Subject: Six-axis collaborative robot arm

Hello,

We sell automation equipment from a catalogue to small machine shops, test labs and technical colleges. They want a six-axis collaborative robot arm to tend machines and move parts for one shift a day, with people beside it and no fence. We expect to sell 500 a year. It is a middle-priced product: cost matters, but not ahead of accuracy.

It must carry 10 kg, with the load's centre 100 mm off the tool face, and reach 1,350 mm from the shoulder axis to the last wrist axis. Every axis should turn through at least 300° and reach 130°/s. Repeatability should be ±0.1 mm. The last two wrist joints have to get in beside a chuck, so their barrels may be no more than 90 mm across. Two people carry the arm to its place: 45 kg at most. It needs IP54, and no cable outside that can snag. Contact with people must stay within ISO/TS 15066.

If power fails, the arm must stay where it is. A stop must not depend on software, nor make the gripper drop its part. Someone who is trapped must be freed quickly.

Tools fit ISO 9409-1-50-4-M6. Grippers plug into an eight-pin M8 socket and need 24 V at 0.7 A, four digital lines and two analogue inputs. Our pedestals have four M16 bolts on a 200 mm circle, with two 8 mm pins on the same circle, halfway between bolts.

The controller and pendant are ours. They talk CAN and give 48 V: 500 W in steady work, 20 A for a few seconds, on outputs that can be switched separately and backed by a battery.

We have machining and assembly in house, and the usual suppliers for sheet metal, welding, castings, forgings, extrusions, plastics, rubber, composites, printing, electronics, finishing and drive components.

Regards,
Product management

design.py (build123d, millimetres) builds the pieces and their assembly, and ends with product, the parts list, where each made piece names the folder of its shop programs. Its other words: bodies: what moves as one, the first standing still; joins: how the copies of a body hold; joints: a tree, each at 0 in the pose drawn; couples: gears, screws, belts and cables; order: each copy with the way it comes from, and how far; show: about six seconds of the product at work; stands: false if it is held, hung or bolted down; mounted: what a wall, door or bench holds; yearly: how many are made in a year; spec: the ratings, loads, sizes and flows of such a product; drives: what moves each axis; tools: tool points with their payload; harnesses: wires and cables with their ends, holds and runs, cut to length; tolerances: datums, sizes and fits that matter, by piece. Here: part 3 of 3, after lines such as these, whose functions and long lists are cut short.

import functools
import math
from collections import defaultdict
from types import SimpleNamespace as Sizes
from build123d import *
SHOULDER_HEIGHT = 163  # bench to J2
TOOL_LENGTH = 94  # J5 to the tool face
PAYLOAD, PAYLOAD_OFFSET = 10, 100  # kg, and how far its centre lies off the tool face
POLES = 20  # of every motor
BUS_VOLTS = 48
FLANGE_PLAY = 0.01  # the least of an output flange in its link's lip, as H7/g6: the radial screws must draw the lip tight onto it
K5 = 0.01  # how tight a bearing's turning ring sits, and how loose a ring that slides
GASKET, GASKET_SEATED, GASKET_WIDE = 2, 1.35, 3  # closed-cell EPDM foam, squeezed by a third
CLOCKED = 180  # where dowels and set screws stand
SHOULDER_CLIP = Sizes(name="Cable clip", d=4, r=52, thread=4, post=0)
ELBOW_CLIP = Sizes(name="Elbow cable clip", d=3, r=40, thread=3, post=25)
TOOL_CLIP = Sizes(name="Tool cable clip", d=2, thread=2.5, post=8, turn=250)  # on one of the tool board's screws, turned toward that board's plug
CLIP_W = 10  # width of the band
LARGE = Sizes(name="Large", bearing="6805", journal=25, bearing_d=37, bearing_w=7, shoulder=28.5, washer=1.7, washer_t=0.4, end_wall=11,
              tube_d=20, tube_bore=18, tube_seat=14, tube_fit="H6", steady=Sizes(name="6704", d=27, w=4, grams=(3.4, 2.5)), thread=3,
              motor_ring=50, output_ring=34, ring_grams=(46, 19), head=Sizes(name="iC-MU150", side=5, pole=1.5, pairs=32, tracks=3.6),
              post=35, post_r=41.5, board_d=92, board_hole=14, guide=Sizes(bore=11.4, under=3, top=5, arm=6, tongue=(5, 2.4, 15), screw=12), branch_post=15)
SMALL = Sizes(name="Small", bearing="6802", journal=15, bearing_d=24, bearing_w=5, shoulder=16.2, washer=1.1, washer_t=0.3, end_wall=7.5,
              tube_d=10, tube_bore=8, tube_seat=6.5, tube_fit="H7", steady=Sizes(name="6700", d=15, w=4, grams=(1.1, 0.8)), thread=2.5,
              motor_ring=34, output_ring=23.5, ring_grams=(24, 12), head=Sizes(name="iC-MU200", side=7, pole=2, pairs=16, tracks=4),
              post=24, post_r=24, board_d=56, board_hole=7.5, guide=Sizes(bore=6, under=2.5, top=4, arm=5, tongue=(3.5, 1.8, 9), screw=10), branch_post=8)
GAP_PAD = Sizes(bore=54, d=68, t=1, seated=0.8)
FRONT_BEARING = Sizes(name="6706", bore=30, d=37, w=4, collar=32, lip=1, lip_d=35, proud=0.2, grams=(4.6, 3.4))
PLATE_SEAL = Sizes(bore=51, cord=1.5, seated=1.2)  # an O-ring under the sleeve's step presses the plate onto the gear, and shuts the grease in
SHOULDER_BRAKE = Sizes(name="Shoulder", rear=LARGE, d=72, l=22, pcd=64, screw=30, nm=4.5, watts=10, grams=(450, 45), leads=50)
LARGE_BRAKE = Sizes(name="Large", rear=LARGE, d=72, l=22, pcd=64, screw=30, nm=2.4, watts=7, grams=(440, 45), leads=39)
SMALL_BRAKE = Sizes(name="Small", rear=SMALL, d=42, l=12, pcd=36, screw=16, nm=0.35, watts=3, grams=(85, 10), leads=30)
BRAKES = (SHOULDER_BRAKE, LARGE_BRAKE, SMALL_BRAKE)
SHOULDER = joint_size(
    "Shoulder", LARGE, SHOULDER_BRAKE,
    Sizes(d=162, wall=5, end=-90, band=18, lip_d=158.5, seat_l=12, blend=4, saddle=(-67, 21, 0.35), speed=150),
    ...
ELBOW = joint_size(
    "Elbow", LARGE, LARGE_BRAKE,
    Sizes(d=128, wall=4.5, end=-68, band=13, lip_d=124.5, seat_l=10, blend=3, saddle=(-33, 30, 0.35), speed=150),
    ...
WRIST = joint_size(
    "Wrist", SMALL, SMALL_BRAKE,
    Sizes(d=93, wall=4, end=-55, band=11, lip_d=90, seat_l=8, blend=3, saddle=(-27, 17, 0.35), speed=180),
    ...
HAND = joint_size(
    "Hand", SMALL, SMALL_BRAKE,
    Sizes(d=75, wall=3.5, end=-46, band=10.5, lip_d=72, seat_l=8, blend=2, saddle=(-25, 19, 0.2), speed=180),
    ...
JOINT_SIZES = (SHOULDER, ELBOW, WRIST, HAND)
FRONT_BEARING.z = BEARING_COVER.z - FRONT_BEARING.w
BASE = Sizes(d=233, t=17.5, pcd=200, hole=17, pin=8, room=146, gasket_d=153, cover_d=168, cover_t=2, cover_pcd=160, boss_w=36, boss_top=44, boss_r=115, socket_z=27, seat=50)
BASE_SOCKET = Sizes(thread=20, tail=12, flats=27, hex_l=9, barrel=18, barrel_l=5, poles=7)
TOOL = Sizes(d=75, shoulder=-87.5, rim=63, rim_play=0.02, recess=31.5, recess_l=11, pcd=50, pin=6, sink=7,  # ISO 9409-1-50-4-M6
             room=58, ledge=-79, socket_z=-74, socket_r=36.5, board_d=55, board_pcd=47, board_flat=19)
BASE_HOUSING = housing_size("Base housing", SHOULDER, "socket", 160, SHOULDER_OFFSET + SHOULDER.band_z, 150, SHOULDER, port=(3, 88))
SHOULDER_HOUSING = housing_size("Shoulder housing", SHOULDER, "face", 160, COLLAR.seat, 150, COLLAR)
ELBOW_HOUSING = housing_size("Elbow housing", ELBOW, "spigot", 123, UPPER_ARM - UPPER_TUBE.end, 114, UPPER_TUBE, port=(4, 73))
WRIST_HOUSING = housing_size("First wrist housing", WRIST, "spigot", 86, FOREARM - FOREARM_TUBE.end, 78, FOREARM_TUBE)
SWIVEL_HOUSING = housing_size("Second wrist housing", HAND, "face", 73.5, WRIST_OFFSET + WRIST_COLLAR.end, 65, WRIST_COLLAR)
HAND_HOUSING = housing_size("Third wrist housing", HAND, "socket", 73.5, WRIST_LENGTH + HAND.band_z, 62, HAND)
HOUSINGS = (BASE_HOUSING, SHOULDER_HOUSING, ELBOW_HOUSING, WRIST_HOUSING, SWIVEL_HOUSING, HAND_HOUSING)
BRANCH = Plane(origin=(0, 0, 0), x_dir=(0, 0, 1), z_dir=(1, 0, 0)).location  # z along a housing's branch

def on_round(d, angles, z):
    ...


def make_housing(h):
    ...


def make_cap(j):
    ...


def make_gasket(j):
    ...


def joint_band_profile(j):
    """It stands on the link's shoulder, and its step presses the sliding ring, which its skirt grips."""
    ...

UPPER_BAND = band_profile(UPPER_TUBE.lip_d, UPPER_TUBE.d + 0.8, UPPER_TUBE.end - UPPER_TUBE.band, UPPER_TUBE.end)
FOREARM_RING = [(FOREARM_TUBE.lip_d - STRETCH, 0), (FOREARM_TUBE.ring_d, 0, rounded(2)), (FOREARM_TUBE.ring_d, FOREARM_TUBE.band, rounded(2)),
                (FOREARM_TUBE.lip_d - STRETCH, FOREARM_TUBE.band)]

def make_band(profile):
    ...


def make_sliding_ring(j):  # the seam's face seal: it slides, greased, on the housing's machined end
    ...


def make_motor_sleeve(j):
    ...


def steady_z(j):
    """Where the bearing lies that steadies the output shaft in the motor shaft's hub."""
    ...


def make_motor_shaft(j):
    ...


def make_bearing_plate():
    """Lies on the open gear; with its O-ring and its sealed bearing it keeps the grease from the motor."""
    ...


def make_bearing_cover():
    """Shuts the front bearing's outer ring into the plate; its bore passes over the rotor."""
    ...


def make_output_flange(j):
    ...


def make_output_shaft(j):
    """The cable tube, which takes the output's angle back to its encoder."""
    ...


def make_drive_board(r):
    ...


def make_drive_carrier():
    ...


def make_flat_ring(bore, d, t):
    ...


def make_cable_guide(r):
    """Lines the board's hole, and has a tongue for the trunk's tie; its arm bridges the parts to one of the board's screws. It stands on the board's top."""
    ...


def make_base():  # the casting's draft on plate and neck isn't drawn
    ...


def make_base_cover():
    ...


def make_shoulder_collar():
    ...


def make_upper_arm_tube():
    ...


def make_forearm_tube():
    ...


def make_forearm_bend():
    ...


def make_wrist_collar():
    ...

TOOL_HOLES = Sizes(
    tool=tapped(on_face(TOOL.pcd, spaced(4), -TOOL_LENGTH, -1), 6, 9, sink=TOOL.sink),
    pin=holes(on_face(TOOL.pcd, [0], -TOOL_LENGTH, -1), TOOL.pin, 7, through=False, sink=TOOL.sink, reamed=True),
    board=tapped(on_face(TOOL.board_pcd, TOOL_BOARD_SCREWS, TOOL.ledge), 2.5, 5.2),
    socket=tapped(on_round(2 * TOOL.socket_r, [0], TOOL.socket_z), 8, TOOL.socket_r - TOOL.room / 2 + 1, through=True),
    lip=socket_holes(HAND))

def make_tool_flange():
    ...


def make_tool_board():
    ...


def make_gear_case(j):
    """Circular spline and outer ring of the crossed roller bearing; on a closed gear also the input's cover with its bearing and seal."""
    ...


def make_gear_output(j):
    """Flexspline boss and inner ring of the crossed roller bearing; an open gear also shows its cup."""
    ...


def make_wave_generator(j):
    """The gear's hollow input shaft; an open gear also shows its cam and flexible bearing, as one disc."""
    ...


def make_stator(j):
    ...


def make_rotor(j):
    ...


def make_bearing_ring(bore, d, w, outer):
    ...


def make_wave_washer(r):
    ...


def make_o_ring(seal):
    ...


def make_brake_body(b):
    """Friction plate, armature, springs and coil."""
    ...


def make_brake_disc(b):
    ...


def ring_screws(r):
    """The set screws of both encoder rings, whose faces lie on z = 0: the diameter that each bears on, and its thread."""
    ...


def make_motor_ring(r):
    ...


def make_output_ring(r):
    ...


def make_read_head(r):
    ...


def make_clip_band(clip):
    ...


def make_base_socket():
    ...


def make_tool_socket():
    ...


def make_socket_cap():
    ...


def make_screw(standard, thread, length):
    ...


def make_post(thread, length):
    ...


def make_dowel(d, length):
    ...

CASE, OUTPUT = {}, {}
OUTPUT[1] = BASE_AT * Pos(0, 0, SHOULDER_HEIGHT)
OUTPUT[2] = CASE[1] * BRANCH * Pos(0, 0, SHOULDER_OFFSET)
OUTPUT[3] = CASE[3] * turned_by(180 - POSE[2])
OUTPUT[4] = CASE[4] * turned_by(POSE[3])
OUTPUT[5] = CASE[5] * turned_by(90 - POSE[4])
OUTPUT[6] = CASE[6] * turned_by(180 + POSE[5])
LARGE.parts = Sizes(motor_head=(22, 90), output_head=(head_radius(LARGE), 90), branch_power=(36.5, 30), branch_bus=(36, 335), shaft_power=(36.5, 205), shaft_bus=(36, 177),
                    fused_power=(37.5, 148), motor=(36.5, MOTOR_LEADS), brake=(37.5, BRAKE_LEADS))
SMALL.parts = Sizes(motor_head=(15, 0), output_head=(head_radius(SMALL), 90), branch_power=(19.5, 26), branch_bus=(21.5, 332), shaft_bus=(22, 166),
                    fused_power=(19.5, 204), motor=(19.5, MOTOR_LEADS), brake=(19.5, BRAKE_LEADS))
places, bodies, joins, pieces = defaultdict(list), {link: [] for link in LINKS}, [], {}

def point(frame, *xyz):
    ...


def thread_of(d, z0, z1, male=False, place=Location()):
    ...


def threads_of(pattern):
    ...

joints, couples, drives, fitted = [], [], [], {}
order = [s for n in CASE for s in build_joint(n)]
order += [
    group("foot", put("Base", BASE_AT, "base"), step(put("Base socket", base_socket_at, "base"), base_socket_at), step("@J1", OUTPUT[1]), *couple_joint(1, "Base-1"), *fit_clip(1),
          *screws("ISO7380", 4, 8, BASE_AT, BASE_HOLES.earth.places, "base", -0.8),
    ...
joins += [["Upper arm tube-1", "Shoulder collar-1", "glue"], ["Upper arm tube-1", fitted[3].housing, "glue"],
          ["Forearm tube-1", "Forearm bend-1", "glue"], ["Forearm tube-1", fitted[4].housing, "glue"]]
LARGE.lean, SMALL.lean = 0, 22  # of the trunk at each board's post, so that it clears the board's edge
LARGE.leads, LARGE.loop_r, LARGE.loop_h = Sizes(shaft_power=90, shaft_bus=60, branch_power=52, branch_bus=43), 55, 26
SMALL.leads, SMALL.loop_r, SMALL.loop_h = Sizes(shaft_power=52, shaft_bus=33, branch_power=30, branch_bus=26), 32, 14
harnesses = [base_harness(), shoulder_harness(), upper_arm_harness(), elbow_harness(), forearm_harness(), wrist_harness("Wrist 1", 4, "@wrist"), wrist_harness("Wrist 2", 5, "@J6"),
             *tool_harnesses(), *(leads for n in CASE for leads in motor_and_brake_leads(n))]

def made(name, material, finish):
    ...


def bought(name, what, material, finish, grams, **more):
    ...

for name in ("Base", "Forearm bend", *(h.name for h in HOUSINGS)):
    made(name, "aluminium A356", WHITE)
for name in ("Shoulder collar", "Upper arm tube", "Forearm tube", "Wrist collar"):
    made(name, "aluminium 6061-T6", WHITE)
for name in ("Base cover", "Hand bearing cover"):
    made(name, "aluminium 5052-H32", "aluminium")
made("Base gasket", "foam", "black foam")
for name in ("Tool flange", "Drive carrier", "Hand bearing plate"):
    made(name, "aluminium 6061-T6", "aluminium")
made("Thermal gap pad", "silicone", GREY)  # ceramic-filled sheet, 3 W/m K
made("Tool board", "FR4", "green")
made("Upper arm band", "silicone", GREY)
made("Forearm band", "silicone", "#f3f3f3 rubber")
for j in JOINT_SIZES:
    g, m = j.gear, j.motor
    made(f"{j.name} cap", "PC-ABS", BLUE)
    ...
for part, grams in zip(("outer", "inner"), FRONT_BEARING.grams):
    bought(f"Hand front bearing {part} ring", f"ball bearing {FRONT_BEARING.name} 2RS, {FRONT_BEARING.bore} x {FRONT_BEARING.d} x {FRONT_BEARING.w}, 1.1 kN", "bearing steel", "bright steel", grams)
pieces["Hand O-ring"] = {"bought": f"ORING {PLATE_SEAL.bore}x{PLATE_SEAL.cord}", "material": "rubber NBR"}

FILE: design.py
for r in (LARGE, SMALL):
    made(f"{r.name} drive board", "FR4", "green")
    made(f"{r.name} cable guide", "PA6", "black plastic")
    pieces[f"{r.name} bearing outer ring"] = pieces[f"{r.name} bearing inner ring"] = {"bought": f"BEARING {r.bearing}"}
    for part, grams in zip(("outer", "inner"), r.steady.grams):
        bought(f"{r.name} steady bearing {part} ring", f"ball bearing {r.steady.name} ZZ, {r.tube_d} x {r.steady.d} x {r.steady.w}", "bearing steel", "bright steel", grams)
    bought(f"{r.name} wave washer", f"wave spring washer for bearing {r.bearing}, {2 * r.journal} N", "spring steel", "bright steel", round(r.bearing_d ** 2 / 1900, 1), flexible=True)
    bought(f"{r.name} motor encoder ring", f"magnetic encoder ring {r.motor_ring} on a set-screw hub, one axial track of {POLES} poles", "stainless steel", "black magnetic rim on steel",
           r.ring_grams[0], threads=threads_of(ring_screws(r).motor.hole))
    bought(f"{r.name} output encoder ring", f"magnetic encoder ring {r.output_ring} on a set-screw hub, absolute, axial nonius tracks, {r.head.pairs} pairs of {r.head.pole} mm poles",
           "stainless steel", "black magnetic rim on steel", r.ring_grams[1], threads=threads_of(ring_screws(r).output.hole))
    bought(f"{r.name} read head", f"magnetic off-axis encoder chip {r.head.name}, {r.head.side} x {r.head.side}, 5 V", "epoxy package, tinned copper", "black plastic", 0.1)
for b in BRAKES:
    unit = f"spring-applied hollow-shaft brake {b.nm} N m, {BUS_VOLTS} V, {b.watts} W, {b.d} x {b.l}"
    bought(f"{b.name} brake body", unit, "mild steel S235", "zinc steel", b.grams[0])
    bought(f"{b.name} brake disc", unit, "steel hub, disc with linings", "black linings", b.grams[1])
for clip in (SHOULDER_CLIP, ELBOW_CLIP, TOOL_CLIP):
    bought(clip.name, f"nylon P-clip {clip.d} mm, {CLIP_W} wide, M{clip.thread}, black", "pa6", "black plastic", 0.6, flexible=True)
bought("Base socket", "circular panel connector M20 x 1.5, 2 power + earth + 4 signal contacts, 60 V, 25 A, IP67, with leads", "brass, nickel plated", "nickel", 55,
       threads=[thread_of(BASE_SOCKET.thread, 0, -BASE_SOCKET.tail, True)])
bought("Tool socket", "circular connector M8 A, 8 pins, panel, screw-in, 30 V, 1.5 A, with leads", "brass, nickel plated", "nickel", 6, threads=[thread_of(8, 0, -8, True), thread_of(8, 3, 10, True)])
bought("Socket cap", "screw cap for an M8 connector", "brass, nickel plated", "nickel", 5, threads=[thread_of(8, 4, 10)])


def fit(d, z, size, frame=Location()):
    """The tolerance of a round face on the frame's axis."""
    return {"at": point(frame * on_round(d, [CLOCKED], z)[0], 0, 0, 0), "size": size}


def flange_fit(j, size, play=0, frame=Location(), also=()):
    """The tolerance of a joint's output flange, or of the lip that takes it, and the piece's other fits."""
    return {"features": [fit(j.flange.d - play, j.screw_z, size, frame), *also]}


TOOL_FITS = [fit(TOOL.recess, TOOL.recess_l / 2 - TOOL_LENGTH, "H7"), fit(TOOL.rim - TOOL.rim_play, (TOOL.shoulder - TOOL_LENGTH) / 2, [-TOOL.rim_play, TOOL.rim_play]),
             fit(TOOL.pin, -TOOL_HOLES.pin.depth / 2, "H7", TOOL_HOLES.pin.places[0])]  # ISO 9409-1: recess H7, rim within h8, pin hole H7
tolerances = {**{f"{j.name} output flange": flange_fit(j, "h6", FLANGE_PLAY, also=[fit(j.rear.tube_d, j.recess_z - j.rear.tube_seat / 2, j.rear.tube_fit)]) for j in JOINT_SIZES},
              **{f"{j.name} motor shaft": {"features": [fit(j.rear.steady.d - K5, steady_z(j) + j.rear.steady.w / 2, "H6")]} for j in JOINT_SIZES},
              **{h.name: flange_fit(h.mate, "H7", frame=BRANCH * Pos(0, 0, h.offset)) for h in HOUSINGS if h.kind == "socket"},
              "Base": flange_fit(SHOULDER, "H7", frame=Pos(0, 0, SHOULDER_HEIGHT)), "Forearm bend": flange_fit(ELBOW, "H7"),
              "Wrist collar": flange_fit(WRIST, "H7"), "Tool flange": flange_fit(HAND, "H7", also=TOOL_FITS)}

PAYLOAD_AT = point(OUTPUT[6], 0, 0, -TOOL_LENGTH - PAYLOAD_OFFSET)


def copies(piece, part):
    return [place * part for place in places[piece]]


if __name__ == "__main__":
    assembly = Compound(children=[
        *copies("Base", make_base()),  # Base
        *copies("Base housing", make_housing(BASE_HOUSING)),  # Base housing
        *copies("Elbow housing", make_housing(ELBOW_HOUSING)),  # Elbow housing
        *copies("First wrist housing", make_housing(WRIST_HOUSING)),  # First wrist housing
        *copies("Second wrist housing", make_housing(SWIVEL_HOUSING)),  # Second wrist housing
        *copies("Shoulder housing", make_housing(SHOULDER_HOUSING)),  # Shoulder housing
        *copies("Third wrist housing", make_housing(HAND_HOUSING)),  # Third wrist housing
        *copies("Base cover", make_base_cover()),  # Base cover
        *copies("Base gasket", make_flat_ring(BASE.gasket_d - 2 * GASKET_WIDE, BASE.gasket_d, GASKET)),  # Base gasket
        *copies("Base socket", make_base_socket()),  # Base socket
        *copies("Cable clip", make_clip_band(SHOULDER_CLIP)),  # Cable clip
        *copies("Elbow cable clip", make_clip_band(ELBOW_CLIP)),  # Elbow cable clip
        *copies("Tool cable clip", make_clip_band(TOOL_CLIP)),  # Tool cable clip
        *copies("Drive carrier", make_drive_carrier()),  # Drive carrier
        *copies("Forearm band", make_band(FOREARM_RING)),  # Forearm band
        *copies("Forearm bend", make_forearm_bend()),  # Forearm bend
        *copies("Forearm tube", make_forearm_tube()),  # Forearm tube
        *copies("Shoulder collar", make_shoulder_collar()),  # Shoulder collar
        *copies("Socket cap", make_socket_cap()),  # Socket cap
        *copies("Thermal gap pad", make_flat_ring(GAP_PAD.bore, GAP_PAD.d, GAP_PAD.t)),  # Thermal gap pad
        *copies("Tool board", make_tool_board()),  # Tool board
        *copies("Tool flange", make_tool_flange()),  # Tool flange
        *copies("Tool socket", make_tool_socket()),  # Tool socket
        *copies("Upper arm band", make_band(UPPER_BAND)),  # Upper arm band
        *copies("Upper arm tube", make_upper_arm_tube()),  # Upper arm tube
        *copies("Wrist collar", make_wrist_collar()),  # Wrist collar
        *copies("Shoulder band", make_band(joint_band_profile(SHOULDER))),  # Shoulder band
        *copies("Shoulder brake body", make_brake_body(SHOULDER_BRAKE)),  # Shoulder brake body
        *copies("Shoulder brake disc", make_brake_disc(SHOULDER_BRAKE)),  # Shoulder brake disc
        *copies("Shoulder cap", make_cap(SHOULDER)),  # Shoulder cap
        *copies("Shoulder gasket", make_gasket(SHOULDER)),  # Shoulder gasket
        *copies("Shoulder gear case", make_gear_case(SHOULDER)),  # Shoulder gear case
        *copies("Shoulder gear output", make_gear_output(SHOULDER)),  # Shoulder gear output
        *copies("Shoulder motor shaft", make_motor_shaft(SHOULDER)),  # Shoulder motor shaft
        *copies("Shoulder motor sleeve", make_motor_sleeve(SHOULDER)),  # Shoulder motor sleeve
        *copies("Shoulder output flange", make_output_flange(SHOULDER)),  # Shoulder output flange
        *copies("Shoulder output shaft", make_output_shaft(SHOULDER)),  # Shoulder output shaft
        *copies("Shoulder rotor", make_rotor(SHOULDER)),  # Shoulder rotor
        *copies("Shoulder sliding ring", make_sliding_ring(SHOULDER)),  # Shoulder sliding ring
        *copies("Shoulder stator", make_stator(SHOULDER)),  # Shoulder stator
        *copies("Shoulder wave generator", make_wave_generator(SHOULDER)),  # Shoulder wave generator
        *copies("Elbow band", make_band(joint_band_profile(ELBOW))),  # Elbow band
        *copies("Elbow cap", make_cap(ELBOW)),  # Elbow cap
        *copies("Elbow gasket", make_gasket(ELBOW)),  # Elbow gasket
        *copies("Elbow gear case", make_gear_case(ELBOW)),  # Elbow gear case
        *copies("Elbow gear output", make_gear_output(ELBOW)),  # Elbow gear output
        *copies("Elbow motor shaft", make_motor_shaft(ELBOW)),  # Elbow motor shaft
        *copies("Elbow motor sleeve", make_motor_sleeve(ELBOW)),  # Elbow motor sleeve
        *copies("Elbow output flange", make_output_flange(ELBOW)),  # Elbow output flange
        *copies("Elbow output shaft", make_output_shaft(ELBOW)),  # Elbow output shaft
        *copies("Elbow rotor", make_rotor(ELBOW)),  # Elbow rotor
        *copies("Elbow sliding ring", make_sliding_ring(ELBOW)),  # Elbow sliding ring
        *copies("Elbow stator", make_stator(ELBOW)),  # Elbow stator
        *copies("Elbow wave generator", make_wave_generator(ELBOW)),  # Elbow wave generator
        *copies("Wrist band", make_band(joint_band_profile(WRIST))),  # Wrist band
        *copies("Wrist cap", make_cap(WRIST)),  # Wrist cap
        *copies("Wrist gasket", make_gasket(WRIST)),  # Wrist gasket
        *copies("Wrist gear case", make_gear_case(WRIST)),  # Wrist gear case
        *copies("Wrist gear output", make_gear_output(WRIST)),  # Wrist gear output
        *copies("Wrist motor shaft", make_motor_shaft(WRIST)),  # Wrist motor shaft
        *copies("Wrist motor sleeve", make_motor_sleeve(WRIST)),  # Wrist motor sleeve
        *copies("Wrist output flange", make_output_flange(WRIST)),  # Wrist output flange
        *copies("Wrist output shaft", make_output_shaft(WRIST)),  # Wrist output shaft
        *copies("Wrist rotor", make_rotor(WRIST)),  # Wrist rotor
        *copies("Wrist sliding ring", make_sliding_ring(WRIST)),  # Wrist sliding ring
        *copies("Wrist stator", make_stator(WRIST)),  # Wrist stator
        *copies("Wrist wave generator", make_wave_generator(WRIST)),  # Wrist wave generator
        *copies("Hand band", make_band(joint_band_profile(HAND))),  # Hand band
        *copies("Hand bearing cover", make_bearing_cover()),  # Hand bearing cover
        *copies("Hand bearing plate", make_bearing_plate()),  # Hand bearing plate
        *copies("Hand cap", make_cap(HAND)),  # Hand cap
        *copies("Hand front bearing inner ring", make_bearing_ring(FRONT_BEARING.bore, FRONT_BEARING.d, FRONT_BEARING.w, outer=False)),  # Hand front bearing inner ring
        *copies("Hand front bearing outer ring", make_bearing_ring(FRONT_BEARING.bore, FRONT_BEARING.d, FRONT_BEARING.w, outer=True)),  # Hand front bearing outer ring
        *copies("Hand gasket", make_gasket(HAND)),  # Hand gasket
        *copies("Hand gear case", make_gear_case(HAND)),  # Hand gear case
        *copies("Hand gear output", make_gear_output(HAND)),  # Hand gear output
        *copies("Hand motor shaft", make_motor_shaft(HAND)),  # Hand motor shaft
        *copies("Hand motor sleeve", make_motor_sleeve(HAND)),  # Hand motor sleeve
        *copies("Hand O-ring", make_o_ring(PLATE_SEAL)),  # Hand O-ring
        *copies("Hand output flange", make_output_flange(HAND)),  # Hand output flange
        *copies("Hand output shaft", make_output_shaft(HAND)),  # Hand output shaft
        *copies("Hand rotor", make_rotor(HAND)),  # Hand rotor
        *copies("Hand sliding ring", make_sliding_ring(HAND)),  # Hand sliding ring
        *copies("Hand stator", make_stator(HAND)),  # Hand stator
        *copies("Hand wave generator", make_wave_generator(HAND)),  # Hand wave generator
        *copies("Large bearing inner ring", make_bearing_ring(LARGE.journal, LARGE.bearing_d, LARGE.bearing_w, outer=False)),  # Large bearing inner ring
        *copies("Large bearing outer ring", make_bearing_ring(LARGE.journal, LARGE.bearing_d, LARGE.bearing_w, outer=True)),  # Large bearing outer ring
        *copies("Large brake body", make_brake_body(LARGE_BRAKE)),  # Large brake body
        *copies("Large brake disc", make_brake_disc(LARGE_BRAKE)),  # Large brake disc
        *copies("Large cable guide", make_cable_guide(LARGE)),  # Large cable guide
        *copies("Large drive board", make_drive_board(LARGE)),  # Large drive board
        *copies("Large motor encoder ring", make_motor_ring(LARGE)),  # Large motor encoder ring
        *copies("Large output encoder ring", make_output_ring(LARGE)),  # Large output encoder ring
        *copies("Large read head", make_read_head(LARGE)),  # Large read head
        *copies("Large steady bearing inner ring", make_bearing_ring(LARGE.tube_d, LARGE.steady.d, LARGE.steady.w, outer=False)),  # Large steady bearing inner ring
        *copies("Large steady bearing outer ring", make_bearing_ring(LARGE.tube_d, LARGE.steady.d, LARGE.steady.w, outer=True)),  # Large steady bearing outer ring
        *copies("Large wave washer", make_wave_washer(LARGE)),  # Large wave washer
        *copies("Small bearing inner ring", make_bearing_ring(SMALL.journal, SMALL.bearing_d, SMALL.bearing_w, outer=False)),  # Small bearing inner ring
        *copies("Small bearing outer ring", make_bearing_ring(SMALL.journal, SMALL.bearing_d, SMALL.bearing_w, outer=True)),  # Small bearing outer ring
        *copies("Small brake body", make_brake_body(SMALL_BRAKE)),  # Small brake body
        *copies("Small brake disc", make_brake_disc(SMALL_BRAKE)),  # Small brake disc
        *copies("Small cable guide", make_cable_guide(SMALL)),  # Small cable guide
        *copies("Small drive board", make_drive_board(SMALL)),  # Small drive board
        *copies("Small motor encoder ring", make_motor_ring(SMALL)),  # Small motor encoder ring
        *copies("Small output encoder ring", make_output_ring(SMALL)),  # Small output encoder ring
        *copies("Small read head", make_read_head(SMALL)),  # Small read head
        *copies("Small steady bearing inner ring", make_bearing_ring(SMALL.tube_d, SMALL.steady.d, SMALL.steady.w, outer=False)),  # Small steady bearing inner ring
        *copies("Small steady bearing outer ring", make_bearing_ring(SMALL.tube_d, SMALL.steady.d, SMALL.steady.w, outer=True)),  # Small steady bearing outer ring
        *copies("Small wave washer", make_wave_washer(SMALL)),  # Small wave washer
        *copies("Dowel 3x6", make_dowel(3, 6)),  # Dowel 3x6
        *copies("Dowel 4x10", make_dowel(4, 10)),  # Dowel 4x10
        *copies("Dowel 4x12", make_dowel(4, 12)),  # Dowel 4x12
        *copies("Post M2.5x20", make_post(2.5, 20)),  # Post M2.5x20
        *copies("Post M2.5x24", make_post(2.5, 24)),  # Post M2.5x24
        *copies("Post M2.5x30", make_post(2.5, 30)),  # Post M2.5x30
        *copies("Post M2.5x35", make_post(2.5, 35)),  # Post M2.5x35
        *copies("Post M2.5x8", make_post(2.5, 8)),  # Post M2.5x8
        *copies("Post M3x15", make_post(3, 15)),  # Post M3x15
        *copies("Post M3x25", make_post(3, 25)),  # Post M3x25
        *copies("Post M4x25", make_post(4, 25)),  # Post M4x25
        *copies("Post M4x40", make_post(4, 40)),  # Post M4x40
        *copies("Post M4x50", make_post(4, 50)),  # Post M4x50
        *copies("Post M4x60", make_post(4, 60)),  # Post M4x60
        *copies("Button screw M2.5x6", make_screw("ISO7380", 2.5, 6)),  # Button screw M2.5x6
        *copies("Button screw M2.5x8", make_screw("ISO7380", 2.5, 8)),  # Button screw M2.5x8
        *copies("Button screw M2.5x10", make_screw("ISO7380", 2.5, 10)),  # Button screw M2.5x10
        *copies("Button screw M3x12", make_screw("ISO7380", 3, 12)),  # Button screw M3x12
        *copies("Button screw M3x6", make_screw("ISO7380", 3, 6)),  # Button screw M3x6
        *copies("Button screw M3x8", make_screw("ISO7380", 3, 8)),  # Button screw M3x8
        *copies("Button screw M4x10", make_screw("ISO7380", 4, 10)),  # Button screw M4x10
        *copies("Button screw M4x6", make_screw("ISO7380", 4, 6)),  # Button screw M4x6
        *copies("Button screw M4x8", make_screw("ISO7380", 4, 8)),  # Button screw M4x8
        *copies("Cap screw M2.5x16", make_screw("ISO4762", 2.5, 16)),  # Cap screw M2.5x16
        *copies("Cap screw M2.5x25", make_screw("ISO4762", 2.5, 25)),  # Cap screw M2.5x25
        *copies("Cap screw M3x10", make_screw("ISO4762", 3, 10)),  # Cap screw M3x10
        *copies("Cap screw M3x16", make_screw("ISO4762", 3, 16)),  # Cap screw M3x16
        *copies("Cap screw M3x20", make_screw("ISO4762", 3, 20)),  # Cap screw M3x20
        *copies("Cap screw M3x30", make_screw("ISO4762", 3, 30)),  # Cap screw M3x30
        *copies("Cap screw M3x35", make_screw("ISO4762", 3, 35)),  # Cap screw M3x35
        *copies("Cap screw M4x12", make_screw("ISO4762", 4, 12)),  # Cap screw M4x12
        *copies("Cap screw M4x20", make_screw("ISO4762", 4, 20)),  # Cap screw M4x20
        *copies("Cap screw M4x45", make_screw("ISO4762", 4, 45)),  # Cap screw M4x45
        *copies("Cap screw M5x16", make_screw("ISO4762", 5, 16)),  # Cap screw M5x16
        *copies("Cap screw M5x20", make_screw("ISO4762", 5, 20)),  # Cap screw M5x20
        *copies("Cap screw M5x25", make_screw("ISO4762", 5, 25)),  # Cap screw M5x25
        *copies("Countersunk screw M2.5x6", make_screw("ISO10642", 2.5, 6)),  # Countersunk screw M2.5x6
        *copies("Countersunk screw M3x10", make_screw("ISO10642", 3, 10)),  # Countersunk screw M3x10
        *copies("Countersunk screw M3x8", make_screw("ISO10642", 3, 8)),  # Countersunk screw M3x8
        *copies("Countersunk screw M4x10", make_screw("ISO10642", 4, 10)),  # Countersunk screw M4x10
        *copies("Countersunk screw M4x12", make_screw("ISO10642", 4, 12)),  # Countersunk screw M4x12
        *copies("Countersunk screw M5x16", make_screw("ISO10642", 5, 16)),  # Countersunk screw M5x16
        *copies("Set screw M2.5x4", make_screw("ISO4026", 2.5, 4)),  # Set screw M2.5x4
    ])

product = {
    "name": "Six-axis collaborative robot arm",
    "yearly": 500,
    "pieces": pieces, "bodies": bodies, "joins": joins, "joints": joints, "couples": couples, "drives": drives, "order": order, "harnesses": harnesses,
    "tools": [{"on": "Tool flange-1", "at": PAYLOAD_AT, "payload_kg": PAYLOAD}],
    "stands": False, "mounted": ["Base-1"], "tolerances": tolerances,
    "spec": {"grams": 39200,
             # Caps and base cover lie on gaskets; at each seam, the band presses a sliding ring on the housing.
             "volts": BUS_VOLTS, "watts": 500, "ip": 54, "loads": [{"on": "Tool flange-1", "newtons": 10 * PAYLOAD, "at": PAYLOAD_AT}],
             "mates": [["Tool flange-1", "PCD 50"], ["Base-1", "PCD 200"]]},
    "show": [
        {"move": {"J1": -30, "J2": -65, "J3": 37, "J4": -34, "J5": -89, "J6": 0}, "seconds": 1.4},
        {"move": {"J2": -88, "J3": 32, "J4": -6}, "seconds": 0.7},
        {"move": {"J2": -65, "J3": 37, "J4": -34}, "seconds": 0.7},
        {"move": {"J1": 95, "J6": 176}, "seconds": 1.5},
        {"move": {"J2": -88, "J3": 32, "J4": -6}, "seconds": 0.7},
        {"move": {"J1": 0, "J2": 0, "J3": 0, "J4": 0, "J5": 0, "J6": 0}, "seconds": 1.6}],
}
